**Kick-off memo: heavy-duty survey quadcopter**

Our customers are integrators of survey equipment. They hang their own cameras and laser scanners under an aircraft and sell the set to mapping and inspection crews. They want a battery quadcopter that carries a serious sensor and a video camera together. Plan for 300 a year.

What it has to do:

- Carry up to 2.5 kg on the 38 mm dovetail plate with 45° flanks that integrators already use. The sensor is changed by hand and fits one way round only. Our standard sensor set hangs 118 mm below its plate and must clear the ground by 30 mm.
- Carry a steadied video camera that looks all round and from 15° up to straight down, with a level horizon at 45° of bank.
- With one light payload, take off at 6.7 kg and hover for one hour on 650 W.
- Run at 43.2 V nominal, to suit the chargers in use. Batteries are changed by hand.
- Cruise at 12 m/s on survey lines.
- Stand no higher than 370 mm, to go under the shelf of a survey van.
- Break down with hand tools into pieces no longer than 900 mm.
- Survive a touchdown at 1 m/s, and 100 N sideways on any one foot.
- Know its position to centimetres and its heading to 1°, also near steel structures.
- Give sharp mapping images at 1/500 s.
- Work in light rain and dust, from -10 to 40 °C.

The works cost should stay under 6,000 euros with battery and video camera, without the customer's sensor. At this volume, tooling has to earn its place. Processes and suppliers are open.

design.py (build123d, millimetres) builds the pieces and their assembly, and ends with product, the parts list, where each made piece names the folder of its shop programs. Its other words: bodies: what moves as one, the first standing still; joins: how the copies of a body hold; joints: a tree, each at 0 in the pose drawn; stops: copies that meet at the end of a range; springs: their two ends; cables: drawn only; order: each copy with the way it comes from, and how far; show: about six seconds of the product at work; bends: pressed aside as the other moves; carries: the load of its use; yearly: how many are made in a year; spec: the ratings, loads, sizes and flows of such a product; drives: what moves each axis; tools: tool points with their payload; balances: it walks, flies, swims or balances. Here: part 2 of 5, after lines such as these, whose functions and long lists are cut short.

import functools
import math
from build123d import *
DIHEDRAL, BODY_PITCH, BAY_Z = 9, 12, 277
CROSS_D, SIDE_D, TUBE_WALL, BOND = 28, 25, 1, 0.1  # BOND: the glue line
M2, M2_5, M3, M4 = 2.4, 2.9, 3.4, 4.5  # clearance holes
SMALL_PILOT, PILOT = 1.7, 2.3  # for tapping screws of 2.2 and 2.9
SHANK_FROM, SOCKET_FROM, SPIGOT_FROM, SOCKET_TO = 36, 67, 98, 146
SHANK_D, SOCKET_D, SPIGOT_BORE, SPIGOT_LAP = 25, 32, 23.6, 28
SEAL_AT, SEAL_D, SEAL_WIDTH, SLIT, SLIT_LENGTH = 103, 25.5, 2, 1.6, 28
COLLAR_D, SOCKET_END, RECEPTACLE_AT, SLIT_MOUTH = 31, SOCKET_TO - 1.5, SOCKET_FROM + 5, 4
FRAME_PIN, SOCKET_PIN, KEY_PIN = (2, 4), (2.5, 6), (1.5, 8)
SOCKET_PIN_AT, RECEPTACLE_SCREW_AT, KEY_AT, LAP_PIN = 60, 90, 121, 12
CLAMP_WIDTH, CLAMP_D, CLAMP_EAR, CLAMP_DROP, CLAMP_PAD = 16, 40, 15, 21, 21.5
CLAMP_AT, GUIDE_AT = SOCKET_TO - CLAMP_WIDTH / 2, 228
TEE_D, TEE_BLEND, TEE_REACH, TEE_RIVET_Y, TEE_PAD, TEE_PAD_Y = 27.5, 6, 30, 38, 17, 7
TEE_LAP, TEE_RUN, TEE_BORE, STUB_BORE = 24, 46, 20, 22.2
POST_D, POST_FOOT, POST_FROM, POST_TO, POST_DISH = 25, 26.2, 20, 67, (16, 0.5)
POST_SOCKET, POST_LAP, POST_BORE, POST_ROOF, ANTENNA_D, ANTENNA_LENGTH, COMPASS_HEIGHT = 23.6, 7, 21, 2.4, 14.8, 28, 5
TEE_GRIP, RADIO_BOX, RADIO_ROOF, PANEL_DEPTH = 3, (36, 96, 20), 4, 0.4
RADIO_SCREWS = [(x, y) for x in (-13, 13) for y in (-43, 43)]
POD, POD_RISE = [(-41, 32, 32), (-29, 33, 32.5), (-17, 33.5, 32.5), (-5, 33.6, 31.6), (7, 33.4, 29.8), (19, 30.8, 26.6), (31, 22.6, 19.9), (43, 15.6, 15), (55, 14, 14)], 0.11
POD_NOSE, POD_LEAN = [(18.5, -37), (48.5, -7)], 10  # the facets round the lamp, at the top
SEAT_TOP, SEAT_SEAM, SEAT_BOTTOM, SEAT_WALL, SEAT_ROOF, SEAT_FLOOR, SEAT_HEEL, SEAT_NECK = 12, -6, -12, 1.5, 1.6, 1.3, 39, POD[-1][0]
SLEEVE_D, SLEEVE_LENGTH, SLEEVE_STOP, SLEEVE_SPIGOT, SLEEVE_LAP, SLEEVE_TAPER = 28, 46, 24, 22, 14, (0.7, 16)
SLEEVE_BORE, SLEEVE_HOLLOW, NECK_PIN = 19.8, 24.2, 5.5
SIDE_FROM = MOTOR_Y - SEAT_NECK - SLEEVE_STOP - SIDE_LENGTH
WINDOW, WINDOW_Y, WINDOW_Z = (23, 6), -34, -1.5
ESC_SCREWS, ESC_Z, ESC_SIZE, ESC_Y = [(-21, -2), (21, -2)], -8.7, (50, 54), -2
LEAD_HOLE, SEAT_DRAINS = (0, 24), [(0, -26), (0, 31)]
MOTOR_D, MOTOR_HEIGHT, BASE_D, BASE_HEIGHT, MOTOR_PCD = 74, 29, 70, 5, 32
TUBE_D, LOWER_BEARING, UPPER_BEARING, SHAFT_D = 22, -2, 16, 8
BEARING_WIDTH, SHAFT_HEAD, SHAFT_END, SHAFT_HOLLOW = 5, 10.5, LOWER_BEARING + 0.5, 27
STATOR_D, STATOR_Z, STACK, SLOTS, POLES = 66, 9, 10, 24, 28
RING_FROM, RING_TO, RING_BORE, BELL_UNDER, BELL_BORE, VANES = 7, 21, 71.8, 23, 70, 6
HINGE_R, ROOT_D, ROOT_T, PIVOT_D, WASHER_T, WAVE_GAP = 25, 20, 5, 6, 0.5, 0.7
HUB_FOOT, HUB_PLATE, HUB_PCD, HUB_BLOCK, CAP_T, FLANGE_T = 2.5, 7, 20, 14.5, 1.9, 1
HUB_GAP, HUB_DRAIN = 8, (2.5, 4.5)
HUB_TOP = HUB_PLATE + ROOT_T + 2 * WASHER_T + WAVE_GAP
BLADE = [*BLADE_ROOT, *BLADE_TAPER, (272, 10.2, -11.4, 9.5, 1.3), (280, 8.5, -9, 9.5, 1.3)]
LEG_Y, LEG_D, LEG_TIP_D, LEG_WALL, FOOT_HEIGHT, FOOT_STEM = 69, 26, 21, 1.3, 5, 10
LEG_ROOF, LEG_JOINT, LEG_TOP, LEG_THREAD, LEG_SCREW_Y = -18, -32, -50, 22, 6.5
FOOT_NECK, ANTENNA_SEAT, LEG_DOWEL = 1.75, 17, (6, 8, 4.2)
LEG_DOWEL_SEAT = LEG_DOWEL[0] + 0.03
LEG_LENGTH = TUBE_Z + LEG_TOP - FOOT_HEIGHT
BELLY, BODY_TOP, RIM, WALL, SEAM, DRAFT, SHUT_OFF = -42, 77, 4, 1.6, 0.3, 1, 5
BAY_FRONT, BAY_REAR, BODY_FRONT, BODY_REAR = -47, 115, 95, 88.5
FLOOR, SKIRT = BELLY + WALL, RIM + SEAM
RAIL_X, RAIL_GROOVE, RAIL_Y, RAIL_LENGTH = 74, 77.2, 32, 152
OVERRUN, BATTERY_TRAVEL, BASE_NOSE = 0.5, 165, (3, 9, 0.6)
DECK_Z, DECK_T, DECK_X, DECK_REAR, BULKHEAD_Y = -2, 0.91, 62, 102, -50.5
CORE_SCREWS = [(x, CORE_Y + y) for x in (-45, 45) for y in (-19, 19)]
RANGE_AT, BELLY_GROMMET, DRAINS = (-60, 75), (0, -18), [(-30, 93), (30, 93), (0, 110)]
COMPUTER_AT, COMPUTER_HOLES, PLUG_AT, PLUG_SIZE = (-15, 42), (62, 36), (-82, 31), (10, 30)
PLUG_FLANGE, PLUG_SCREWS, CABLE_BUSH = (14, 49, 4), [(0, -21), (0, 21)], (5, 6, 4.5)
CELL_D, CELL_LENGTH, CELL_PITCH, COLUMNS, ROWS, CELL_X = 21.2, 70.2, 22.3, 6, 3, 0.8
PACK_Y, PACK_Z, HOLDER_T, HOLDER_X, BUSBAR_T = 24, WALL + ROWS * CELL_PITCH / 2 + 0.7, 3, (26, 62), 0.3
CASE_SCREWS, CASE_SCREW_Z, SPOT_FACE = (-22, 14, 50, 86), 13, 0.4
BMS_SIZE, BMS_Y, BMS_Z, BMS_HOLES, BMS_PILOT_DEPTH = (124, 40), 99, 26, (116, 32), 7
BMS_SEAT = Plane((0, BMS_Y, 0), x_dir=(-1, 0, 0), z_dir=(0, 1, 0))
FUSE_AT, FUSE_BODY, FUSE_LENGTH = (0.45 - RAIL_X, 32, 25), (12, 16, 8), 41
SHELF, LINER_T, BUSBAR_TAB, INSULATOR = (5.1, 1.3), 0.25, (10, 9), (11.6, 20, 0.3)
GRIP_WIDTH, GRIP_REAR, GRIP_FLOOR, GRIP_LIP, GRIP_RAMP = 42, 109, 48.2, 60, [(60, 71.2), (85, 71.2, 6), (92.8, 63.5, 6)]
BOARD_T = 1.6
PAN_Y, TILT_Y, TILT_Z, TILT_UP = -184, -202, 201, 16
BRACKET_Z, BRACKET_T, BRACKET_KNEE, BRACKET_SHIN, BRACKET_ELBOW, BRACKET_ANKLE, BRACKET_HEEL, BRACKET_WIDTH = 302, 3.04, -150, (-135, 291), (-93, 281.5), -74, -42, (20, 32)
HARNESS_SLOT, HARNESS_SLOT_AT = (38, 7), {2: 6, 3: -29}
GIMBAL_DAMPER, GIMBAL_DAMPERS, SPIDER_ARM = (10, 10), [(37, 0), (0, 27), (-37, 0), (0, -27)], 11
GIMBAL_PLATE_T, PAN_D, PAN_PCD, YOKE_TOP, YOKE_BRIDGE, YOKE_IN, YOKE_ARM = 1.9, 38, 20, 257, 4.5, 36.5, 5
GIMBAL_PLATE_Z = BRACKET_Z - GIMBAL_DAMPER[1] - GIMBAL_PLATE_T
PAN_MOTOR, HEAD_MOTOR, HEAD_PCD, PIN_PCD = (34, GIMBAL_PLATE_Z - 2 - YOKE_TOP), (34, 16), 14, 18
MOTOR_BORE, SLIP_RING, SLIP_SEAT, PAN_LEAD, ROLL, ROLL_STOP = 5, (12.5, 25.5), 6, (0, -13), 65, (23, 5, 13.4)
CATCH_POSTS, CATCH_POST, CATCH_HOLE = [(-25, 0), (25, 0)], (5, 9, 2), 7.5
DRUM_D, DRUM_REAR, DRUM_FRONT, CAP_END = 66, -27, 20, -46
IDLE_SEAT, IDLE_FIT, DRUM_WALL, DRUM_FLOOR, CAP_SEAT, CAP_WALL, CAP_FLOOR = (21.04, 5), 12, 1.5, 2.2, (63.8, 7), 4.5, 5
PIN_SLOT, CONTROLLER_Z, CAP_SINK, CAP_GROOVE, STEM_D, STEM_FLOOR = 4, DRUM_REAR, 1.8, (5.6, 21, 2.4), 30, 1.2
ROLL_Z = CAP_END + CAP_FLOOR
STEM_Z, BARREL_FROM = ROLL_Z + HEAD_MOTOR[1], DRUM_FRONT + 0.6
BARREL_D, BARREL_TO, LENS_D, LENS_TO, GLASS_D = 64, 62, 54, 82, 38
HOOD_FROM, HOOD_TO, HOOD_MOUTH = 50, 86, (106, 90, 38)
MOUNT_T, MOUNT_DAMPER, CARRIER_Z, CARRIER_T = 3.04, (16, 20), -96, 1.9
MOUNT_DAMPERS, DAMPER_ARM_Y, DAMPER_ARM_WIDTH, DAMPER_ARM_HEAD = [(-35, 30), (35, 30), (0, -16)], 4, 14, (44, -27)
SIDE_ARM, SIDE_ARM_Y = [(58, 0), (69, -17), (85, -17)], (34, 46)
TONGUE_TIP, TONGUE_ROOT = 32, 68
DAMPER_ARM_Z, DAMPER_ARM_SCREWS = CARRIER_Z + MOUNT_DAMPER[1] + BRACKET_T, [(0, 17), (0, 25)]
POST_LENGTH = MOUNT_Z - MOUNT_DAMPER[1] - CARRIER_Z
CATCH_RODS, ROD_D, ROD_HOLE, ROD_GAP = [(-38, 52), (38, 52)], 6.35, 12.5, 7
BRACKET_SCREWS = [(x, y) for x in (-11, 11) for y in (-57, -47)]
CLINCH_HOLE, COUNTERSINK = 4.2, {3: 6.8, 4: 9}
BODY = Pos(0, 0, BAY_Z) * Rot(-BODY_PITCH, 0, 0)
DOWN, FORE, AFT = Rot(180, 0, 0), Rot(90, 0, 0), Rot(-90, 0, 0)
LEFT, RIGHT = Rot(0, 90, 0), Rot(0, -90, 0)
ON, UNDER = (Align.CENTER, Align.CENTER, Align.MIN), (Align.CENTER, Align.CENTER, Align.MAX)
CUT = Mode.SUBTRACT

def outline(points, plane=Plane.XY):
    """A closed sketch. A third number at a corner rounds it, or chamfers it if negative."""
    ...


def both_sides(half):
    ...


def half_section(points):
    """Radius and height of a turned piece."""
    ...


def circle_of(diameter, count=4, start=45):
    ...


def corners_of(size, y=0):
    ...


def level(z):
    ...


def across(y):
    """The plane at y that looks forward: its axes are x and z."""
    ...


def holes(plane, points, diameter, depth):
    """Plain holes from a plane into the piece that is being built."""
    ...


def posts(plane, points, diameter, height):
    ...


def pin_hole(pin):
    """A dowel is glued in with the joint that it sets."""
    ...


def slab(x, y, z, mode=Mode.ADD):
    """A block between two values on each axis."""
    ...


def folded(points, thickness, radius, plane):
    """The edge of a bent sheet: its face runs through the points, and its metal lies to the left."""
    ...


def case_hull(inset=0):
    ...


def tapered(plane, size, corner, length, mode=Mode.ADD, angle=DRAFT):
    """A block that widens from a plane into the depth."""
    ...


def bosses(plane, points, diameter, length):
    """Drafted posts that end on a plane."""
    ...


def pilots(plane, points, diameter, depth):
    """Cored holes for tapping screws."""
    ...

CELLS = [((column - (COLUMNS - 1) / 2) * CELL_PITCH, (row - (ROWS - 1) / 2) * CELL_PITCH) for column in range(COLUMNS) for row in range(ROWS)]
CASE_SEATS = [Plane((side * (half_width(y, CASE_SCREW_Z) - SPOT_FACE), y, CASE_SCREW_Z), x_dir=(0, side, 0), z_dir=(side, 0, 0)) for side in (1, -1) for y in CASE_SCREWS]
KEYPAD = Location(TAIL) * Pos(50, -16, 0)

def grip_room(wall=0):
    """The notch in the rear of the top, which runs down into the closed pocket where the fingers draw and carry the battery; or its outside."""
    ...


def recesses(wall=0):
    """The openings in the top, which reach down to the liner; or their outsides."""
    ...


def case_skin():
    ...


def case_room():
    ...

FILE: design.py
def make_battery_case():
    with BuildPart() as case:
        add(case_skin())
        for room in (recesses(), grip_room(), case_room()):
            add(room, mode=CUT)
        split(bisect_by=level(SKIRT), keep=Keep.TOP)
        for seat in CASE_SEATS:
            holes(seat.offset(1), [(0, 0)], 5.6, 1)
            holes(seat, [(0, 0)], M2, WALL)
        # cooling slots in the flanks
        for side in (1, -1):
            with BuildSketch(Plane.YZ.offset(side * 90)):
                with Locations((38, 51)), GridLocations(13, 0, 7, 1):
                    SlotOverall(11, 4, rotation=80)
                with Locations((5, 27)), GridLocations(13, 0, 6, 1):
                    SlotOverall(7, 3.5, rotation=80)
                with Locations((93, 24)):
                    SlotOverall(7, 3.5, rotation=80)
                with Locations((-31, 53)):
                    SlotOverall(20, 5)
                with Locations((100, 38)):
                    Circle(2)
            extrude(amount=7, both=True, mode=CUT)
        # the way of the keypad's tail
        with BuildSketch(level(BODY_TOP)):
            with Locations((KEYPAD.position.X, KEYPAD.position.Y - 1)):
                SlotOverall(12, 3)
        extrude(amount=-30, mode=CUT)
        # the plug's slot is open to the skirt, so that the case goes on and comes off with all leads in place
        with BuildSketch(across(BAY_FRONT - 1)):
            half, foot = PLUG_SIZE[0] / 2 + 0.1, SKIRT - PLUG_AT[1]
            with Locations(PLUG_AT):
                add(outline(both_sides([(half + 0.8, foot), (half, foot + 2), (half, PLUG_SIZE[1] / 2 + 0.1, 0.5)])))
                with Locations(PLUG_SCREWS[1]):
                    Circle(M2_5 / 2)
        extrude(amount=-3 * WALL, mode=CUT)
    return case.part


def make_battery_base():
    """Its flanges find the body's rails with a tapered nose; a shelf on each side closes the pack"""
    wall, tab, (narrower, nose, tip), (shelf, edge) = RAIL_X - 0.4, BMS_Y - 5, BASE_NOSE, SHELF
    inner, root = wall - WALL - 0.1, edge + 2 * (BODY_FRONT - wall) * math.tan(math.radians(0.6))
    plan = lambda x, inset=0: outline(both_sides([(x - narrower, BAY_FRONT + inset), (x, BAY_FRONT + nose), (x, BAY_REAR - inset)]))
    with BuildPart() as tubes:
        for seat in CASE_SEATS:
            bosses(seat, [(0, 0)], 4.6, abs(seat.origin.X) - wall + 0.8)
        add(case_hull(WALL), mode=Mode.INTERSECT)
    with BuildPart() as shelves:
        extrude(outline([(inner, shelf - root / 2), (BODY_FRONT, shelf - edge / 2), (BODY_FRONT, shelf + edge / 2), (inner, shelf + root / 2)], Plane.XZ), 120, both=True)
        mirror(about=Plane.YZ)
        add(case_hull(WALL + 0.15), mode=Mode.INTERSECT)
    with BuildPart() as base:
        extrude(plan(wall + 3), WALL, dir=(0, 0, 1))
        extrude(outline([(BAY_FRONT, tip), (BAY_FRONT + nose, WALL), (BAY_FRONT, WALL)], Plane.YZ), 90, both=True, mode=CUT)
        extrude(plan(wall), SKIRT, dir=(0, 0, 1))
        for y, outward in ((BAY_FRONT, -1), (BAY_REAR, 1)):
            split(bisect_by=Plane((0, y, 0), z_dir=(0, outward, math.tan(math.radians(DRAFT)))), keep=Keep.BOTTOM)
        for side in (1, -1):
            slab((side * inner, side * wall), (BAY_FRONT + nose, BAY_REAR - 0.2), (SKIRT, shelf))
        add(shelves.part)
        extrude(Pos(0, 0, WALL) * plan(inner, WALL), shelf, dir=(0, 0, 1), taper=-DRAFT, mode=CUT)
        for seat in CASE_SEATS:
            tapered(Plane((math.copysign(wall - WALL / 2, seat.origin.X), seat.origin.Y, CASE_SCREW_Z + 4)), (WALL - 0.3, 8), 0.3, CASE_SCREW_Z + 4 - shelf, angle=0.6)
        # the fuse's stand
        tapered(Plane((WALL / 2 - wall, FUSE_AT[1], FUSE_AT[2] + 6)), (WALL - 0.55, FUSE_BODY[1]), 0.3, FUSE_AT[2] + 6 - shelf, angle=0.55)
        # the plug's foot stands between these two tabs; the front one fills the case's slot
        floor, front = PLUG_AT[1] - PLUG_FLANGE[1] / 2 - 0.1, BAY_FRONT + WALL
        slab((PLUG_AT[0] - 4.9, PLUG_AT[0] + 4.9), (BAY_FRONT + 0.05, front + PLUG_FLANGE[2] + 1.9), (shelf - edge / 2, floor))
        for y, top in ((front - 0.75, PLUG_AT[1] - PLUG_SIZE[1] / 2 - 0.2), (front + PLUG_FLANGE[2] + 0.95, floor + 8)):
            tapered(Plane((PLUG_AT[0], y, top)), (PLUG_SIZE[0] - 0.5, WALL - 0.3), 0.3, top - floor, angle=0.55)
        add(tubes.part)
        for seat in CASE_SEATS:
            pilots(seat.offset(-1), [(0, 0)], SMALL_PILOT, 12)
        for side in (1, -1):
            tapered(Plane((side * BMS_HOLES[0] / 2, tab - 0.4, BMS_Z + BMS_SIZE[1] / 2)), (8, WALL), 0.3, BMS_Z + BMS_SIZE[1] / 2 - WALL, angle=0.6)
            for x in HOLDER_X:
                for edge in (x - 1.7, x + HOLDER_T + 0.2):
                    for y in (-2 * CELL_PITCH, 2 * CELL_PITCH):
                        slab((side * edge, side * (edge + 1.5)), (PACK_Y + y - 3, PACK_Y + y + 3), (WALL, SKIRT))
        bosses(BMS_SEAT, corners_of(BMS_HOLES, BMS_Z), 4.6, BMS_Y - tab)
        pilots(BMS_SEAT, corners_of(BMS_HOLES, BMS_Z), SMALL_PILOT, BMS_PILOT_DEPTH)
        # drains, through which the mould reaches under these bosses
        for side in (1, -1):
            slab((side * BMS_HOLES[0] / 2 - 3, side * BMS_HOLES[0] / 2 + 3), (tab + 0.6, BMS_Y + 0.5), (0, WALL + 1), CUT)
    return base.part


def make_cell_holder():
    with BuildPart() as holder:
        with BuildSketch():
            RectangleRounded(COLUMNS * CELL_PITCH + 1.4, ROWS * CELL_PITCH + 1.4, CELL_PITCH / 2 + 0.7)
            with Locations(*CELLS):
                Circle(CELL_D / 2 + BOND, mode=CUT)
            with GridLocations(CELL_PITCH, CELL_PITCH, COLUMNS - 1, ROWS - 1):
                Circle(3.8, mode=CUT)
            with GridLocations(COLUMNS * CELL_PITCH + 1.4, CELL_PITCH, 2, ROWS - 1):
                Circle(4.5, mode=CUT)
        extrude(amount=HOLDER_T)
    return holder.part


def make_busbar(columns=2):
    """Joins three cells in parallel, or two such groups in series; laser-welded to the cans"""
    with BuildPart() as bar:
        with BuildSketch():
            RectangleRounded((columns - 1) * CELL_PITCH + 14, (ROWS - 1) * CELL_PITCH + 14, 2 * columns)
            with GridLocations(CELL_PITCH, CELL_PITCH, columns, ROWS):
                SlotOverall(8, 1.2, rotation=90, mode=CUT)
            if columns == 2:
                with GridLocations(0, CELL_PITCH, 1, ROWS - 1):
                    Circle(4, mode=CUT)
        extrude(amount=BUSBAR_T)
    return bar.part


def make_end_busbar():
    """The heavy lead is soldered to its tab before it is welded on"""
    top, (width, length) = (ROWS - 1) * CELL_PITCH / 2 + 8.5, BUSBAR_TAB
    with BuildPart() as bar:
        add(make_busbar(1))
        extrude(folded([(top - 3, 0), (top, 0), (top, length)], BUSBAR_T, 0.5, Plane.YZ), width / 2, both=True)
    return bar.part


def make_separator():
    """Insulates the two banks from each other"""
    with BuildPart() as sheet:
        with BuildSketch():
            RectangleRounded(COLUMNS * CELL_PITCH - 6, ROWS * CELL_PITCH - 2, 8)
        extrude(amount=2 * (CELL_X - BUSBAR_T))
    return sheet.part


def make_case_liner():
    """The floor of the recesses in the top, which shuts them against rain"""
    notch, end = GRIP_WIDTH / 2 + 3, GRIP_RAMP[0][0] - 4
    with BuildPart() as liner:
        extrude(outline(both_sides([(75, -39, 8), (72, 68, 7), (notch, 68, 2), (notch, end, 3)])), LINER_T, dir=(0, 0, 1))
    return liner.part


# ---------------------------------------------------------------- arms


def make_arm_socket():
    """The arm's key runs in its slit, and the spigot's collar stops on its end"""
    shank, outside, bore = SHANK_D / 2 - 0.03, SOCKET_D / 2, CROSS_D / 2
    with BuildPart() as socket:
        revolve(half_section([(11, SHANK_FROM), (shank, SHANK_FROM, -0.6), (shank, SOCKET_FROM), (outside, SOCKET_FROM, -0.5), (outside, SOCKET_END, -0.3), (bore, SOCKET_END, -0.5),
                              (bore, RECEPTACLE_AT), (bore - 1.5, RECEPTACLE_AT), (11, RECEPTACLE_AT - 1.5)]), Axis.Z)
        with BuildSketch(Plane.YZ):
            with Locations((0, SOCKET_END)):
                SlotCenterToCenter(2 * SLIT_LENGTH, SLIT, rotation=90)
            add(outline(both_sides([(SLIT / 2, SOCKET_END - SLIT_MOUTH), (SLIT_MOUTH / 2, SOCKET_END)])))
        extrude(amount=SOCKET_D, mode=CUT)
        holes(Plane.YZ.offset(-10), [(0, CLAMP_AT)], 4.2, 10)
        holes(Plane.YZ.offset(-10), [(0, SOCKET_PIN_AT)], pin_hole(SOCKET_PIN), 10)
        holes(Plane.YZ.offset(outside), [(0, RECEPTACLE_SCREW_AT)], M3, 5)
    return socket.part


def make_arm_spigot():
    """28 g6 in the socket; the cross tube is bonded over its outer end"""
    fit, lap, seal = CROSS_D / 2 - 0.02, CROSS_D / 2 - TUBE_WALL - BOND, SEAL_D / 2
    with BuildPart() as spigot:
        revolve(half_section([(SPIGOT_BORE / 2, SPIGOT_FROM), (fit, SPIGOT_FROM, -1), (fit, SEAL_AT), (seal, SEAL_AT), (seal, SEAL_AT + SEAL_WIDTH), (fit, SEAL_AT + SEAL_WIDTH), (fit, SOCKET_END),
                              (COLLAR_D / 2, SOCKET_END), (COLLAR_D / 2, SOCKET_TO, -0.3), (lap, SOCKET_TO), (lap, SOCKET_TO + SPIGOT_LAP, -0.5), (SPIGOT_BORE / 2, SOCKET_TO + SPIGOT_LAP)]), Axis.Z)
        holes(Plane.YZ.offset(-8), [(0, CLAMP_AT)], 4.1, 10)
        holes(Plane.YZ.offset(fit), [(0, KEY_AT)], pin_hole(KEY_PIN), 5)
        holes(Plane.YZ.offset(fit), [(0, SOCKET_TO + LAP_PIN)], pin_hole(FRAME_PIN), 5)
    return spigot.part


def make_root_clamp():
    with BuildPart() as clamp:
        with BuildSketch(Plane.YZ):
            Circle(CLAMP_D / 2)
            add(outline([(-CLAMP_EAR - 4, -6), (-CLAMP_EAR - 4, -CLAMP_DROP - 6, 3), (-2, -CLAMP_DROP - 6, 0), (8, -CLAMP_DROP - 5, 6), (CLAMP_EAR + 3, -9)]))
            add(outline([(-6, 14), (-6, CLAMP_PAD, 2), (8, CLAMP_PAD, 6), (29, 16, 2), (29, 10, 2), (14, 10)]))
            offset(amount=2.6)
            offset(amount=-2.6)
            Circle(SOCKET_D / 2, mode=CUT)
            with Locations((0, -CLAMP_D / 2)):
                Rectangle(SLIT, 20, mode=CUT)
        extrude(amount=CLAMP_WIDTH / 2, both=True)
        ear = across(-CLAMP_EAR - 4)
        holes(ear, [(0, -CLAMP_DROP)], 8, 4)
        holes(ear, [(0, -CLAMP_DROP)], M4, CLAMP_EAR + 4)
        holes(across(0), [(0, -CLAMP_DROP)], 4, 20)
        holes(level(CLAMP_PAD), [(0, 0)], 4, 8)
    return clamp.part


def make_harness_guide():
    """Holds the coaxial lines apart from the power pair inside the cross tube"""
    with BuildPart() as guide:
        with BuildSketch():
            Circle(CROSS_D / 2 - TUBE_WALL - 0.2)
            with Locations((4, 0)):
                Circle(6.5, mode=CUT)
            with Locations((-7.5, 0)):
                SlotOverall(10, 6, rotation=90, mode=CUT)
        extrude(amount=4, both=True)
        holes(across(-CROSS_D / 2), [(0, 0)], SMALL_PILOT, 7.5)
    return guide.part


def stub_plane():
    """Looks from the tee's centre down the cross tube."""
    return Plane(Rot(0, -90 - DIHEDRAL, 0))


TEE_PIN = stub_plane().location * Pos(-CROSS_D / 2, 0, TEE_REACH + LAP_PIN) * RIGHT


def tee_cores():
    """The hollows of the tee: along the side tubes, toward the cross tube, and square to both toward the antenna post and the radio box"""
    run, stub, end = TEE_BORE / 2, STUB_BORE / 2, TEE_REACH + TEE_LAP
    with BuildPart() as along:
        revolve(outline([(0, -TEE_RUN), (run, -TEE_RUN), (run - 0.45, 0), (run, TEE_RUN), (0, TEE_RUN)]), Axis.Y)
    with BuildPart() as inboard, Locations(stub_plane().offset(2)):
        Cone(stub - 0.55, stub, end - 2, align=ON)
    with BuildPart() as above, Locations(Pos(0, 0, POST_FROM - POST_LAP / 2) * Rot(0, -DIHEDRAL, 0) * Pos(0, 0, -10)):
        Cone(POST_BORE / 2 - 0.6, POST_BORE / 2 - 0.3, 17, align=ON)
    with BuildPart() as below, Locations(Pos(0, 0, -13) * Rot(0, -DIHEDRAL, 0)):
        Cone(2.2, 2.05, 12)
    return along.part, inboard.part, above.part, below.part


def tee_body():
    """Flush with its three tubes, which are bonded over its spigots; the run swells a little, and stub and post blend into it."""
    tube, lap = SIDE_D / 2, 2 * (TUBE_WALL + 3 * BOND)
    with BuildPart() as body:
        with BuildSketch():
            with BuildLine():
                Spline((-tube, -SIDE_FROM), (-TEE_D / 2, 0), (-tube, SIDE_FROM), tangents=[(0, 1), (0, 1)])
                Polyline((-tube, SIDE_FROM), (0, SIDE_FROM), (0, -SIDE_FROM), (-tube, -SIDE_FROM))
            make_face()
        revolve(axis=Axis.Y)
        with Locations(stub_plane()):
            Cone(tube, CROSS_D / 2, TEE_REACH, align=ON, rotation=(0, 0, 180))
        Cone(POST_FOOT / 2 + 0.15, POST_FOOT / 2, POST_FROM + 10, align=ON)
        corners = [edge for edge in body.edges().filter_by(GeomType.BSPLINE) if sum(edge in face.edges() for face in body.faces()) == 2]
        fillet(corners, TEE_BLEND)
        split(bisect_by=level(POST_FROM), keep=Keep.BOTTOM)
        for end in (FORE, AFT):
            bosses(Plane(end).offset(TEE_RUN), [(0, 0)], SIDE_D - lap, TEE_RUN - SIDE_FROM)
        bosses(stub_plane().offset(TEE_REACH + TEE_LAP), [(0, 0)], CROSS_D - lap, TEE_LAP)
        # the pad for the radio box
        with BuildSketch(level(-TEE_PAD)):
            SlotCenterToCenter(2 * TEE_PAD_Y, 5.4, rotation=90)
            Circle(4.5)
        extrude(amount=6, taper=-2 * DRAFT)
    return body.part


def make_tee():
    with BuildPart() as tee:
        add(tee_blank())
        holes(Plane.YZ.offset(SIDE_D), [(-TEE_RIVET_Y, 0), (TEE_RIVET_Y, 0)], 3.1, SIDE_D)
        holes(level(0), [(0, 0)], CABLE_BUSH[1] + BOND, TEE_PAD)
        holes(level(0), [(0, -TEE_PAD_Y), (0, TEE_PAD_Y)], PILOT, TEE_PAD)
        holes(level(POST_FROM), [(0, 0)], POST_SOCKET, POST_LAP + 0.3)
        holes(Plane(TEE_PIN), [(0, 0)], pin_hole(FRAME_PIN), 5)
    return tee.part


def tee_blank():
    with BuildPart() as tee:
        add(tee_body())
        for core in tee_cores():
            add(core, mode=CUT)
    return tee.part


def make_antenna_post():
    """The antenna hangs from its roof, in a ring"""
    top, spigot, bore, seat, (dish, depth) = POST_TO - POST_FROM, POST_SOCKET / 2 - BOND, POST_BORE / 2, ANTENNA_D / 2 + BOND, POST_DISH
    roof = top - POST_ROOF
    with BuildPart() as post:
        revolve(half_section([(bore, -POST_LAP), (spigot - 0.08, -POST_LAP), (spigot, 0), (POST_FOOT / 2 + 0.05, 0), (POST_D / 2, top, 3), (dish / 2, top), (dish / 2 - 0.1, top - depth), (0, top - depth),
                              (0, roof), (seat, roof), (seat + 0.05, roof - 2.5), (seat + 0.95, roof - 2.5), (seat + 1, roof), (bore - 0.6, roof, 0.8)]), Axis.Z)
    return post.part


def make_radio_box():
    width, length, height = RADIO_BOX
    with BuildPart() as box:
        with BuildSketch():
            RectangleRounded(width, length, 4)
        extrude(amount=-height)
        fillet(box.edges().group_by(Axis.Z)[-1], 1.5)
        with BuildSketch(level(-2.5)):
            RectangleRounded(width - 3, length - 3, 2.5)
            with Locations(*[(x * 1.1, y * 1.03) for x, y in RADIO_SCREWS]):
                RectangleRounded(8, 8, 2, mode=CUT)
        extrude(amount=-height, mode=CUT)
        for side in (1, -1):
            with BuildSketch(Plane.YZ.offset(side * width / 2)):
                with Locations((0, -0.5 - height / 2)):
                    RectangleRounded(length - 22, height - 7, 2)
            extrude(amount=-side * PANEL_DEPTH, mode=CUT)
        slab((1 - width / 2, width / 2 - 1), (-2 * TEE_PAD_Y, 2 * TEE_PAD_Y), (-RADIO_ROOF, -2))
        holes(level(0), [(0, -TEE_PAD_Y), (0, TEE_PAD_Y)], M3, RADIO_ROOF)
        holes(level(0), [(0, 0)], CABLE_BUSH[0], RADIO_ROOF)
        holes(level(7 - height), RADIO_SCREWS, SMALL_PILOT, 7)
    return box.part


def make_radio_lid():
    with BuildPart() as lid:
        with BuildSketch():
            RectangleRounded(*RADIO_BOX[:2], 4)
            with Locations(*RADIO_SCREWS):
                Circle(M2 / 2, mode=CUT)
        extrude(amount=-DECK_T)
    return lid.part


@functools.cache
def pod(inset=0):
    """The outside of seat and cover together, or the room that lies `inset` inside it."""
    (front, nose), (side, shoulder) = POD_NOSE
    lean = math.tan(math.radians(POD_LEAN))
    with BuildPart() as shape:
        for y, width, height in POD:
            with BuildSketch(across(y)):
                with Locations((0, POD_RISE * (SEAT_NECK - y))):
                    Ellipse(width - inset, height - inset)
        loft()
        for x, y, normal in ((0, nose, (0, -1)), (front, nose, (shoulder - nose, front - side)), (-front, nose, (nose - shoulder, front - side))):
            split(bisect_by=Plane((x, y, SEAT_TOP), z_dir=Vector(normal).normalized() - Vector(0, 0, lean)).offset(-inset), keep=Keep.BOTTOM)
        floor = SEAT_BOTTOM + (SEAT_FLOOR if inset else 0)
        extrude(outline([(-50, floor), (SEAT_HEEL, floor), (SEAT_NECK + 5, floor - 7), (SEAT_NECK + 5, -40), (-50, -40)], Plane.YZ), 40, both=True, mode=CUT)
    return shape.part


def seat_room():
    """The room for the motor controller, open below."""
    with BuildPart() as room:
        add(pod(SEAT_WALL))
        slab((-40, 40), (-40, SEAT_HEEL - 0.5), (SEAT_BOTTOM, SEAT_SEAM), Mode.INTERSECT)
    with BuildPart() as tall:
        extrude(room.faces().sort_by(Axis.Z)[-1], SEAT_TOP - SEAT_ROOF - SEAT_SEAM)
        holes(level(SEAT_TOP), ESC_SCREWS, 6, SEAT_TOP - SEAT_SEAM)
    return tall.part


def lamp_slot():
    with BuildPart() as slot:
        with BuildSketch(across(WINDOW_Y)):
            with Locations((0, WINDOW_Z)):
                SlotOverall(*WINDOW)
        extrude(amount=4, both=True)
    return slot.part


def seat_casting():
    """The motor's face is sunk into the top, and the cover's place into the underside."""
    with BuildPart() as seat:
        add(pod())
        extrude(outline([(-50, SEAT_TOP), (BASE_D / 2 + 1, SEAT_TOP, 3), (BASE_D / 2 + 51, SEAT_TOP + 35), (-50, SEAT_TOP + 35)], Plane.YZ), 40, both=True, mode=CUT)
        slab((-40, 40), (-40, SEAT_HEEL), (-30, SEAT_SEAM), CUT)
        add(seat_room(), mode=CUT)
        posts(level(ESC_Z + BOARD_T), ESC_SCREWS, 6, SEAT_SEAM - ESC_Z - BOARD_T)
        add(lamp_slot(), mode=CUT)
        holes(across(SEAT_HEEL - 4), [(0, 0)], SLEEVE_BORE, SEAT_NECK)
    return seat.part


def make_motor_seat():
    with BuildPart() as seat:
        add(seat_casting())
        holes(across(SEAT_NECK - SLEEVE_LAP - 0.5), [(0, 0)], SLEEVE_SPIGOT + BOND, SLEEVE_LAP + 0.5)
        holes(level(0), [(0, SEAT_NECK - NECK_PIN)], pin_hole(FRAME_PIN), SLEEVE_D)
        holes(level(SEAT_TOP), [(0, 0)], TUBE_D + 0.1, SEAT_ROOF)
        holes(level(SEAT_TOP), circle_of(MOTOR_PCD), M3, SEAT_ROOF)
        holes(level(SEAT_TOP), [LEAD_HOLE], 10, SEAT_ROOF)
        holes(level(ESC_Z + BOARD_T + 7), ESC_SCREWS, 2.5, 7)
    return seat.part


def cover_casting():
    with BuildPart() as cover:
        add(pod())
        add(pod(SEAT_WALL), mode=CUT)
        slab((-40, 40), (-40, SEAT_HEEL - 0.2), (SEAT_BOTTOM, SEAT_SEAM), Mode.INTERSECT)
        posts(level(SEAT_BOTTOM + SEAT_FLOOR), ESC_SCREWS, 6, ESC_Z - SEAT_BOTTOM - SEAT_FLOOR)
    return cover.part


def make_seat_cover():
    """A dish that is the heat sink of the motor controller, and shares its two screws; its small holes are drains"""
    with BuildPart() as cover:
        add(cover_casting())
        holes(level(ESC_Z), ESC_SCREWS, M2_5, ESC_Z - SEAT_BOTTOM)
        holes(level(ESC_Z), SEAT_DRAINS, 2, ESC_Z - SEAT_BOTTOM)
    return cover.part


def make_lamp_window():
    with BuildPart() as window:
        with BuildSketch():
            SlotOverall(WINDOW[0] - 2 * BOND, WINDOW[1] - 2 * BOND)
        extrude(amount=-2)
    return window.part


def make_seat_sleeve():
    outside, spigot, socket, bore = SLEEVE_D / 2, SLEEVE_SPIGOT / 2 - 0.03, SIDE_D / 2 + BOND, SLEEVE_BORE / 2
    with BuildPart() as sleeve:
        revolve(half_section([(bore, -SLEEVE_LAP), (spigot, -SLEEVE_LAP, -0.5), (spigot, 0), (outside, 0, -0.3), (outside, SLEEVE_LENGTH - SLEEVE_TAPER[1]),
                              (outside - SLEEVE_TAPER[0], SLEEVE_LENGTH), (socket, SLEEVE_LENGTH, -0.2), (socket, SLEEVE_STOP), (bore, SLEEVE_STOP)]), Axis.Z)
        # the wall stays thick only under the leg's screws
        with BuildSketch(level(SLEEVE_STOP)) as hollow:
            Circle(SLEEVE_HOLLOW / 2)
            with Locations((0, bore + 0.1)):
                Rectangle(SLEEVE_D, 5, align=(Align.CENTER, Align.MIN), mode=CUT)
            fillet([corner for corner in hollow.vertices() if corner.Y > bore], 6.5)
        extrude(amount=2 - SLEEVE_STOP, mode=CUT)
        holes(across(0), [(0, LEG_Y - SEAT_NECK + y) for y in (-LEG_SCREW_Y, LEG_SCREW_Y)], 3, outside)
        holes(across(0), [(0, LEG_Y - SEAT_NECK)], LEG_DOWEL_SEAT, outside)
        holes(across(0), [(0, -NECK_PIN), (0, SLEEVE_STOP + LAP_PIN)], pin_hole(FRAME_PIN), outside)
    return sleeve.part

# ---------------------------------------------------------------- legs


def make_leg_socket():
    """A hollow dowel round the antenna jack keys the saddle to the sleeve: 100 N across the foot shear it with 2.2 kN, or 150 N/mm2"""
    thread, bore = LEG_THREAD / 2, (LEG_DOWEL[0] - 0.03) / 2
    with BuildPart() as socket:
        revolve(half_section([(bore, -10), (11, -10), (11, LEG_ROOF + 3), (LEG_D / 2, LEG_ROOF + 1), (LEG_D / 2, LEG_JOINT, -0.4), (thread, LEG_JOINT), (thread, LEG_JOINT + 9.5), (thread - 0.5, LEG_JOINT + 9.5), (thread - 0.5, LEG_ROOF), (bore, LEG_ROOF)]), Axis.Z)
        Cylinder(SLEEVE_D / 2, LEG_D + 2, rotation=(90, 0, 0), mode=CUT)
        holes(level(0), [(0, -LEG_SCREW_Y), (0, LEG_SCREW_Y)], M3, -LEG_ROOF)
    return socket.part


def make_leg_collar():
    """A nylon patch on the thread keeps it from shaking loose"""
    thread, seat, lap = LEG_THREAD / 2, ANTENNA_SEAT / 2, LEG_D / 2 - LEG_WALL - 0.24
    with BuildPart() as collar:
        revolve(half_section([(seat, LEG_JOINT + 8), (thread, LEG_JOINT + 8, -0.7), (thread, LEG_JOINT + 2), (thread - 0.8, LEG_JOINT + 2), (thread - 0.8, LEG_JOINT), (LEG_D / 2, LEG_JOINT, -0.4),
                              (LEG_D / 2, LEG_TOP, -0.4), (lap, LEG_TOP), (lap, LEG_TOP - 20, -0.5), (10.7, LEG_TOP - 20), (10.7, LEG_JOINT - 2), (seat, LEG_JOINT - 2)]), Axis.Z)
    return collar.part


def make_leg():
    """Glass-filled, so that the link antenna inside it can radiate"""
    top, tip = LEG_D / 2, LEG_TIP_D / 2
    with BuildPart() as leg:
        revolve(half_section([(top - LEG_WALL, 0), (top, 0), (tip, -LEG_LENGTH), (FOOT_STEM / 2, -LEG_LENGTH), (FOOT_STEM / 2, 1.6 - LEG_LENGTH), (tip - LEG_WALL, 1.6 - LEG_LENGTH, 0.8)]), Axis.Z)
    return leg.part


def make_foot():
    """Its hollow stem snaps through the floor of the leg"""
    stem, barb = FOOT_STEM / 2, FOOT_NECK
    with BuildPart() as foot:
        revolve(half_section([(0, -FOOT_HEIGHT), (LEG_TIP_D / 2 - 0.2, -FOOT_HEIGHT, 4), (LEG_TIP_D / 2, 0), (stem, 0), (stem, barb), (stem + 0.5, barb), (stem + 0.48, barb + 0.7), (stem - 0.6, 5), (2.6, 5), (2.4, -1.5, 1), (0, -1.5)]), Axis.Z)
    return foot.part


# ---------------------------------------------------------------- motors and propellers


def sectors(inner, outer, count, rib, radius, start):
    """Openings between the spokes of a wheel."""
    with BuildSketch() as sketch:
        Circle(outer)
        Circle(inner, mode=CUT)
        with PolarLocations(outer / 2, count, start):
            Rectangle(outer + 2, rib, mode=CUT)
        fillet(sketch.vertices(), radius)
    return sketch.sketch


def make_motor_base():
    tube, seat = TUBE_D / 2, 7.995  # 16 N7 for the bearings
    with BuildPart() as base:
        revolve(half_section([(seat, LOWER_BEARING, -0.3), (tube, LOWER_BEARING, -0.4), (tube, 0), (BASE_D / 2, 0, -0.5), (BASE_D / 2, BASE_HEIGHT, -0.5), (tube + 1.5, BASE_HEIGHT), (tube + 1.5, STATOR_Z),
                              (tube, STATOR_Z), (tube, UPPER_BEARING + BEARING_WIDTH, -0.5), (seat, UPPER_BEARING + BEARING_WIDTH, -0.3), (seat, UPPER_BEARING), (seat - 1, UPPER_BEARING), (seat - 1, LOWER_BEARING + BEARING_WIDTH),
                              (seat, LOWER_BEARING + BEARING_WIDTH)]), Axis.Z)
        extrude(sectors(tube + 3, BASE_D / 2 - 1.8, 4, 6.5, 3.5, 45), BASE_HEIGHT, mode=CUT)
        holes(level(BASE_HEIGHT), circle_of(MOTOR_PCD), 3, BASE_HEIGHT)
    return base.part


def make_motor_bell():
    spigot = RING_BORE / 2 - 0.03
    with BuildPart() as bell:
        revolve(half_section([(SHAFT_D / 2, BELL_UNDER, -0.3), (BELL_BORE / 2, BELL_UNDER), (BELL_BORE / 2, STATOR_Z + STACK), (spigot, STATOR_Z + STACK, -0.3), (spigot, RING_TO), (MOTOR_D / 2, RING_TO, -0.4),
                              (MOTOR_D / 2, MOTOR_HEIGHT, -1.2), (SHAFT_D / 2, MOTOR_HEIGHT, -0.3)]), Axis.Z)
        # the vanes between these pockets pump air through the windings
        extrude(Pos(0, 0, BELL_UNDER) * sectors(13, BELL_BORE / 2 - 0.4, VANES, 1.6, 3.5, 0), MOTOR_HEIGHT - BELL_UNDER - 1.2, mode=CUT)
        with BuildSketch(level(BELL_UNDER)):
            with PolarLocations(19.5, VANES, 180 / VANES):
                SlotOverall(11, 4, rotation=90)
        extrude(amount=MOTOR_HEIGHT - BELL_UNDER, mode=CUT)
        holes(level(MOTOR_HEIGHT), circle_of(HUB_PCD), 3, MOTOR_HEIGHT - BELL_UNDER)
    return bell.part


def make_flux_ring():
    with BuildPart() as ring:
        revolve(half_section([(RING_BORE / 2, RING_FROM), (MOTOR_D / 2, RING_FROM, -0.4), (MOTOR_D / 2, RING_TO, -0.4), (RING_BORE / 2, RING_TO)]), Axis.Z)
    return ring.part


def make_motor_shaft():
    """Its head takes the lift and centres the propeller hub; the screw below clamps bell, spacers and inner rings against it"""
    journal, seat, head, top = SHAFT_D / 2 - 0.003, SHAFT_D / 2 + 0.015, SHAFT_HEAD / 2, MOTOR_HEIGHT + 2
    with BuildPart() as shaft:
        revolve(half_section([(2.5, SHAFT_END), (journal, SHAFT_END, -0.4), (journal, BELL_UNDER), (seat, BELL_UNDER + 0.3), (seat, MOTOR_HEIGHT), (head, MOTOR_HEIGHT), (head, top, -0.5), (0, top),
                              (0, SHAFT_END + SHAFT_HOLLOW), (2.1, SHAFT_END + SHAFT_HOLLOW), (2.1, SHAFT_END + 9), (2.5, SHAFT_END + 9)]), Axis.Z)
    return shaft.part


def make_bearing_spacer(start=LOWER_BEARING + BEARING_WIDTH, end=UPPER_BEARING):
    """Matched to the shoulders of the base, so that the clamp's force passes by the balls"""
    with BuildPart() as spacer:
        revolve(half_section([(SHAFT_D / 2 + 0.05, start), (5.2, start), (5.2, end), (SHAFT_D / 2 + 0.05, end)]), Axis.Z)
    return spacer.part


def make_bell_spacer():
    return make_bearing_spacer(UPPER_BEARING + BEARING_WIDTH, BELL_UNDER)


def hub_plan():
    with BuildSketch() as plan:
        SlotCenterToCenter(2 * HINGE_R, 15)
        RectangleRounded(2 * HUB_BLOCK, 22, 2)
        offset(amount=3.4)
        offset(amount=-3.4)
    return plan.sketch


def make_hub():
    with BuildPart() as hub:
        extrude(hub_plan(), HUB_TOP)
        for side in (1, -1):
            slab((side * HUB_BLOCK, side * 40), (-15, 15), (HUB_PLATE, HUB_TOP), CUT)
            slab((side * HUB_BLOCK, side * 40), (-15, 15), (0, HUB_FOOT), CUT)
        slab((-HUB_GAP / 2, HUB_GAP / 2), (-15, 15), (HUB_PLATE, HUB_TOP), CUT)
        holes(level(HUB_TOP), [(0, 0)], SHAFT_HEAD + 0.1, HUB_TOP)
        holes(across(-15), [(0, HUB_DRAIN[1])], HUB_DRAIN[0], 30)
        holes(level(HUB_TOP), circle_of(HUB_PCD), M3, HUB_TOP)
        holes(level(HUB_PLATE), [(-HINGE_R, 0), (HINGE_R, 0)], 4, HUB_PLATE)
    return hub.part


def make_hub_cap():
    with BuildPart() as cap:
        extrude(hub_plan(), CAP_T)
        holes(level(CAP_T), [(0, 0)], SHAFT_D, CAP_T)
        holes(level(CAP_T), circle_of(HUB_PCD), M3, CAP_T)
        holes(level(CAP_T), [(-HINGE_R, 0), (HINGE_R, 0)], PIVOT_D, CAP_T)
    return cap.part


def make_blade_sleeve():
    """The blade turns on it; it takes the pivot screw's force, so that only the wave spring presses on the root"""
    top = HUB_TOP + CAP_T
    with BuildPart() as sleeve:
        revolve(half_section([(2.1, HUB_PLATE), (PIVOT_D / 2 - 0.02, HUB_PLATE, -0.3), (PIVOT_D / 2 - 0.02, top), (7, top), (7, top + FLANGE_T, -0.5), (2.1, top + FLANGE_T)]), Axis.Z)
    return sleeve.part


def blade_line(row, hand, side):
    """The upper (side 1), middle (0) or lower (-1) line of a blade's section, from the leading edge back."""
    x, lead, trail, pitch, thick = row
    foil = min((x - BLADE[0][0]) / 14, 1)
    points = []
    for s in (0, 0.03, 0.1, 0.22, 0.4, 0.6, 0.8, 1):
        y = lead + (trail - lead) * s
        camber = foil * 0.16 * (lead - trail) * s * (1 - s)
        half = thick / 2 * (1 - foil) + foil * (0.4 + (thick / 2 - 0.4) * 2.6 * math.sqrt(s) * (1 - s))
        points.append(Vector(x, hand * y, (y + 5) * math.tan(math.radians(pitch)) + camber + side * half))
    return Edge.make_spline(points, parameters=list(range(len(points))))


def blade_section(row, hand):
    upper, lower = blade_line(row, hand, 1), blade_line(row, hand, -1)
    return Face(Wire([upper, Edge.make_line(upper @ 1, lower @ 1), lower, Edge.make_line(lower @ 0, upper @ 0)]))


def make_blade(hand=1):
    with BuildPart() as blade:
        loft([blade_section(row, hand) for row in BLADE])
        with BuildSketch():
            Circle(ROOT_D / 2)
            Rectangle(BLADE[0][0], ROOT_D, align=(Align.MIN, Align.CENTER))
            Circle(PIVOT_D / 2 + 0.08, mode=CUT)
        extrude(amount=ROOT_T / 2, both=True)
    return blade.part


def make_clockwise_blade():
    return make_blade(-1)


# ---------------------------------------------------------------- gimbal


def bracket_path():
    """The underside of the gimbal bracket, from its nose to its foot on the mount plate. It runs close under the radar cover, and so stays outside the sweep of the lens hood."""
    heel = (BODY * Pos(0, BRACKET_HEEL, BELLY)).position
    ankle = (BRACKET_ANKLE, heel.Z + (heel.Y - BRACKET_ANKLE) * math.tan(math.radians(BODY_PITCH)))
    return [(PAN_Y - 35, BRACKET_Z), (BRACKET_KNEE, BRACKET_Z), BRACKET_SHIN, BRACKET_ELBOW, ankle, (heel.Y, heel.Z)]


def under_bracket(k):
    """The middle of the underside of the bracket's k-th stretch; y runs aft."""
    a, b = (Vector(0, *p) for p in bracket_path()[k:k + 2])
    return Plane((a + b) / 2, x_dir=(-1, 0, 0), z_dir=Vector(-1, 0, 0).cross(b - a))


def spider(hub):
    """The plan of a damper plate: a hub with an arm to each damper."""
    with BuildSketch() as plan:
        Circle(hub / 2)
        for end in GIMBAL_DAMPERS[:2]:
            SlotCenterPoint((0, 0), end, SPIDER_ARM)
        fillet([v for v in plan.vertices() if abs(math.hypot(v.X, v.Y) - hub / 2) < 0.01], 5)
    return plan.sketch


def make_gimbal_bracket():
    (neck, foot), heel = BRACKET_WIDTH, bracket_path()[-1][0]
    with BuildPart() as bracket:
        extrude(folded(bracket_path(), BRACKET_T, 3.2, Plane.YZ), 45, both=True)
        with BuildSketch(level(BRACKET_Z + 10)):
            with Locations((0, PAN_Y)):
                add(spider(PAN_D - 2))
            add(outline(both_sides([(neck / 2, PAN_Y), (neck / 2, BRACKET_KNEE + 4), (foot / 2, BRACKET_ELBOW[0] - 4), (foot / 2, heel + 2)])))
            with Locations((0, PAN_Y)):
                Circle(9, mode=CUT)
                # the pan motor's lead sways with the dampers, clear of this notch
                with Locations((0, PAN_LEAD[1] / 2)):
                    SlotCenterToCenter(-PAN_LEAD[1], 5, rotation=90, mode=CUT)
                with Locations(*GIMBAL_DAMPERS, *CATCH_POSTS):
                    Circle(M3 / 2, mode=CUT)
        extrude(amount=-80, mode=Mode.INTERSECT)
        # the harness runs on top, and passes under the radar cover in a slot that runs through the elbow
        for stretch, aft in HARNESS_SLOT_AT.items():
            with BuildSketch(under_bracket(stretch)), Locations((0, aft)):
                SlotOverall(*HARNESS_SLOT, rotation=90)
            extrude(amount=2 * BRACKET_T, both=True, mode=CUT)
        holes(Plane(BODY).offset(BELLY + BRACKET_T), BRACKET_SCREWS, M3, BRACKET_T)
    return bracket.part


def make_catch_post():
    """Hangs clear of the gimbal plate; its head catches the plate if the dampers tear"""
    (stem, head, gap), length = CATCH_POST, BRACKET_Z - GIMBAL_PLATE_Z
    with BuildPart() as post:
        revolve(half_section([(1.5, 0), (stem / 2, 0), (stem / 2, -length - gap), (head / 2, -length - gap), (head / 2, -length - gap - 1.5, -0.4), (0, -length - gap - 1.5), (0, -6), (1.5, -6)]), Axis.Z)
    return post.part


def make_gimbal_plate():
    with BuildPart() as plate:
        extrude(spider(PAN_D), GIMBAL_PLATE_T)
        holes(level(GIMBAL_PLATE_T), GIMBAL_DAMPERS, M3, GIMBAL_PLATE_T)
        holes(level(GIMBAL_PLATE_T), circle_of(PAN_PCD), M2_5, GIMBAL_PLATE_T)
        holes(level(GIMBAL_PLATE_T), [PAN_LEAD], CABLE_BUSH[1] + BOND, GIMBAL_PLATE_T)
        holes(level(GIMBAL_PLATE_T), CATCH_POSTS, CATCH_HOLE, GIMBAL_PLATE_T)
        holes(level(GIMBAL_PLATE_T), [(0, 0)], SLIP_RING[0] + 0.5, GIMBAL_PLATE_T)
    return plate.part


def make_pan_housing():
    bore, rim, lead = PAN_MOTOR[0] / 2 + 0.6, YOKE_TOP + 0.8 - GIMBAL_PLATE_Z, (SLIP_RING[0] + BOND) / 2
    with BuildPart() as housing:
        revolve(half_section([(lead, 0), (PAN_D / 2, 0, -0.8), (PAN_D / 2, rim, -0.5), (bore, rim, -0.3), (bore, -2), (lead, -2)]), Axis.Z)
        holes(level(0), circle_of(PAN_PCD), M2_5, 2)
        holes(level(0), [PAN_LEAD], CABLE_BUSH[1] + BOND, 2)
    return housing.part


def make_yoke():
    top, pan, outside = YOKE_TOP - TILT_Z, PAN_Y - TILT_Y, YOKE_IN + YOKE_ARM
    with BuildPart() as yoke:
        extrude(outline([(YOKE_IN, -14), (YOKE_IN, top - YOKE_BRIDGE, 22), (-YOKE_IN, top - YOKE_BRIDGE, 22), (-YOKE_IN, -14), (-outside, -14), (-outside, top, 26), (outside, top, 26), (outside, -14)],
                        across(pan)), 50, both=True)
        with BuildSketch(Plane.YZ):
            Circle(13)
            add(outline([(-8, 6), (pan - 13, top - 12, 16), (pan - 13, top), (pan + 13, top), (pan + 13, top - 9, 12), (9, -4)]))
            offset(amount=7)
            offset(amount=-7)
        extrude(amount=outside, both=True, mode=Mode.INTERSECT)
        bolts = [(x, pan + y) for x, y in circle_of(PAN_PCD)]
        holes(level(top), bolts, M2_5, YOKE_BRIDGE)
        holes(level(top), [(0, pan)], CABLE_BUSH[1] + BOND, YOKE_BRIDGE)
        holes(Plane.YZ.offset(outside), circle_of(HEAD_PCD), M2, YOKE_ARM)
        holes(Plane.YZ.offset(outside), circle_of(HEAD_PCD), 4.2, 2)
        holes(Plane.YZ.offset(outside), [(0, 0)], MOTOR_BORE - 0.03, YOKE_ARM)
        holes(Plane.YZ.offset(-YOKE_IN), [(0, 0)], IDLE_FIT, YOKE_ARM)
        holes(Plane.YZ.offset(-YOKE_IN), circle_of(PIN_PCD, 3, 90), 2, YOKE_ARM)
    return yoke.part


def make_tilt_pin():
    """A slip fit in yoke and idle bearing. Its open slot passes over the head's harness, which is laid first"""
    journal, tip = IDLE_FIT / 2 - 0.015, -YOKE_ARM - (YOKE_IN - DRUM_D / 2) - IDLE_SEAT[1]
    with BuildPart() as pin:
        revolve(half_section([(0, 1.5), (12, 1.5, -0.6), (12, 0), (journal, 0), (journal, tip, -0.5), (4, tip), (4, -1), (0, -1)]), Axis.Z)
        holes(level(1.5), circle_of(PIN_PCD, 3, 90), M2, 1.5)
        with BuildSketch(across(0)):
            with Locations((0, tip)):
                SlotOverall(2 * (-tip - YOKE_ARM), PIN_SLOT, rotation=90)
        extrude(amount=-IDLE_FIT, mode=CUT)
    return pin.part


def drum_casting():
    outside, bore, floor, (radius, pin, _) = DRUM_D / 2, DRUM_D / 2 - DRUM_WALL, YOKE_IN - HEAD_MOTOR[1], ROLL_STOP
    with BuildPart() as drum:
        revolve(half_section([(bore, DRUM_FRONT), (outside, DRUM_FRONT, -0.4), (outside, DRUM_REAR), (bore, DRUM_REAR)]), Axis.Z)
        posts(Plane.YZ.offset(floor - DRUM_FLOOR), [(0, 0)], HEAD_MOTOR[0] + 4, outside - floor + DRUM_FLOOR)
        posts(Plane.YZ.offset(-outside), [(0, 0)], 26, 7)
        # the stop of the roll axis
        slab((-1, 1), (-radius, -bore - 0.5), (0, DRUM_FRONT))
        posts(level(0), [(0, -radius)], pin, BARREL_FROM + 2)
        holes(Plane.YZ.offset(outside), [(0, 0)], HEAD_MOTOR[0] + 1, outside - floor)
    return drum.part


def make_tilt_drum():
    outside, floor = DRUM_D / 2, YOKE_IN - HEAD_MOTOR[1]
    with BuildPart() as drum:
        add(drum_casting())
        holes(level(DRUM_REAR + CAP_SEAT[1] + 0.3), [(0, 0)], CAP_SEAT[0], CAP_SEAT[1] + 0.3)
        holes(Plane.YZ.offset(floor), circle_of(HEAD_PCD), M2, DRUM_FLOOR)
        holes(Plane.YZ.offset(floor), [(0, 0)], 7, DRUM_FLOOR)
        holes(Plane.YZ.offset(IDLE_SEAT[1] - outside), [(0, 0)], *IDLE_SEAT)
        holes(Plane.YZ, [(0, 0)], 19, outside)
        for turn in CAP_SCREWS:
            holes(Plane(turn), [(0, 0)], M2_5, DRUM_WALL + 1)
    return drum.part


CAP_SCREWS = [Rot(0, 0, turn) * Pos(0, -DRUM_D / 2, DRUM_REAR + 3.5) * FORE for turn in (-60, 0, 60)]


def make_drum_cap():
    """Carries the roll motor and takes its heat. Behind the tilt axis, the two balance the camera"""
    outside, spigot, bore, (width, reach, depth) = DRUM_D / 2, CAP_SEAT[0] / 2 - 0.04, DRUM_D / 2 - CAP_WALL, CAP_GROOVE
    with BuildPart() as cap:
        revolve(half_section([(0, CAP_END), (outside, CAP_END, 18), (outside, DRUM_REAR), (spigot, DRUM_REAR), (spigot, DRUM_REAR + CAP_SEAT[1], -0.5), (bore, DRUM_REAR + CAP_SEAT[1]),
                              (bore, ROLL_Z, 11), (0, ROLL_Z)]), Axis.Z)
        holes(level(ROLL_Z), circle_of(HEAD_PCD), M2, CAP_FLOOR)
        holes(level(CAP_END + CAP_SINK), circle_of(HEAD_PCD), 4.2, CAP_SINK)
        # the camera's lead passes under the motor into its hollow shaft
        with BuildSketch(level(ROLL_Z - depth)):
            with Locations((0, width / 4 - reach / 2)):
                SlotOverall(reach + width / 2, width, rotation=90)
        extrude(amount=depth + 3, mode=CUT)
        for turn in CAP_SCREWS:
            holes(Plane(turn), [(0, 0)], 2.5, 7)
    return cap.part


def roll_slot():
    """The middle of the slot in which the drum's stop runs"""
    radius, pin, width = ROLL_STOP
    half = ROLL - math.degrees((width - pin) / 2 / radius) + 0.1
    return Edge.make_circle(radius, start_angle=270 - half, end_angle=270 + half)


def make_camera_barrel():
    """Its stem holds the camera block and reaches through the drum to the roll motor"""
    outside, stem, web = BARREL_D / 2, STEM_D / 2, BARREL_FROM + 1.5
    with BuildPart() as barrel:
        revolve(half_section([(3.5, STEM_Z), (stem, STEM_Z, -0.4), (stem, BARREL_FROM), (outside, BARREL_FROM, -0.4), (outside, BARREL_TO, -0.4), (outside - 1, BARREL_TO), (outside - 1, web), (stem - 1, web),
                              (stem - 1, STEM_Z + STEM_FLOOR), (3.5, STEM_Z + STEM_FLOOR)]), Axis.Z)
        holes(level(STEM_Z + STEM_FLOOR), circle_of(HEAD_PCD), M2, STEM_FLOOR)
        with BuildSketch(level(BARREL_FROM)):
            SlotArc(roll_slot(), ROLL_STOP[2])
        extrude(amount=web - BARREL_FROM, mode=CUT)
    return barrel.part


def make_lens_tube():
    """Plastic, to keep the front of the head light"""
    outside, spigot, glass = LENS_D / 2, BARREL_D / 2 - 1.05, GLASS_D / 2
    with BuildPart() as tube:
        revolve(half_section([(outside - 1, BARREL_TO - 0.4), (spigot - 1, BARREL_TO - 0.4), (spigot - 1, BARREL_TO - 4), (spigot, BARREL_TO - 4, -0.3), (spigot, BARREL_TO), (BARREL_D / 2, BARREL_TO), (BARREL_D / 2, BARREL_TO + 1, -0.4), (outside, BARREL_TO + 1), (outside, LENS_TO, -1.2),
                              (glass + BOND, LENS_TO, -0.4), (glass + BOND, LENS_TO - 2), (glass - 1.5, LENS_TO - 2), (glass - 1.5, LENS_TO - 3.5), (outside - 1, LENS_TO - 3.5)]), Axis.Z)
    return tube.part


def make_lens_hood():
    collar, neck = BARREL_D / 2 + 0.15, HOOD_FROM + 7
    with BuildPart() as hood:
        for wall, mode in ((1.1, Mode.ADD), (0, CUT)):
            with BuildSketch(level(HOOD_FROM)):
                Circle(collar + wall)
            extrude(amount=neck - HOOD_FROM, mode=mode)
            with BuildSketch(level(neck)):
                RectangleRounded(2 * (collar + wall) + 0.2, 2 * (collar + wall) + 0.2, collar + wall)
            with BuildSketch(level(HOOD_TO)):
                RectangleRounded(HOOD_MOUTH[0] + 2.6 * wall - 3, HOOD_MOUTH[1] + 2.6 * wall - 3, HOOD_MOUTH[2] + 1.3 * wall - 1.5)
            loft(mode=mode)
    return hood.part


# ---------------------------------------------------------------- payload mount and mapping payload


def make_mount_plate():
    """The side arms are cranked down, and have a hole each for a lamp or a loudspeaker"""
    (tip, drop), (front, rear) = SIDE_ARM[-1], SIDE_ARM_Y
    with BuildPart() as plate:
        extrude(folded([*((-x, z) for x, z in reversed(SIDE_ARM)), *SIDE_ARM], MOUNT_T, 3.2, Plane.XZ), 70, both=True)
        with BuildSketch(level(MOUNT_T)):
            # the tongue that carries the gimbal bracket widens toward its root, round the slot for the leads
            add(outline(both_sides([(TONGUE_TIP / 2, -62, 4), (TONGUE_ROOT / 2, -22, 8), (51, -22, 6), (51, front, 3), (tip, front, 4), (tip, rear, 4), (45, rear, 3), (45, 58, 6), (31, 58, 6), (27, 30, 6)])))
            with Locations((0, 6)), GridLocations(47, 0, 2, 1):
                RectangleRounded(29, 28, 8, mode=CUT)
            with Locations((0, -39)):
                SlotOverall(22, 13, rotation=90, mode=CUT)
            with Locations(BELLY_GROMMET):
                Circle(7.5, mode=CUT)
        extrude(amount=drop - MOUNT_T, mode=Mode.INTERSECT)
        holes(level(MOUNT_T), CORE_SCREWS, M3, MOUNT_T)
        holes(level(MOUNT_T + drop), [(side * (tip - 5), (front + rear) / 2) for side in (-1, 1)], M3, MOUNT_T)
        for points, hole, thread in ((MOUNT_DAMPERS[:2], M4, 4), (CATCH_RODS, M3, 3)):
            with Locations(level(MOUNT_T)), Locations(*points):
                CounterSinkHole(hole / 2, COUNTERSINK[thread] / 2, MOUNT_T, 90)
        holes(level(MOUNT_T), BRACKET_SCREWS + DAMPER_ARM_SCREWS, 3, MOUNT_T)
    return plate.part


def make_damper_post():
    with BuildPart() as post:
        revolve(half_section([(8.25, 0), (9.25, 0, -0.3), (9.25, POST_LENGTH, -1), (M4 / 2, POST_LENGTH), (M4 / 2, POST_LENGTH - 1.5), (8.25, POST_LENGTH - 1.5)]), Axis.Z)
    return post.part
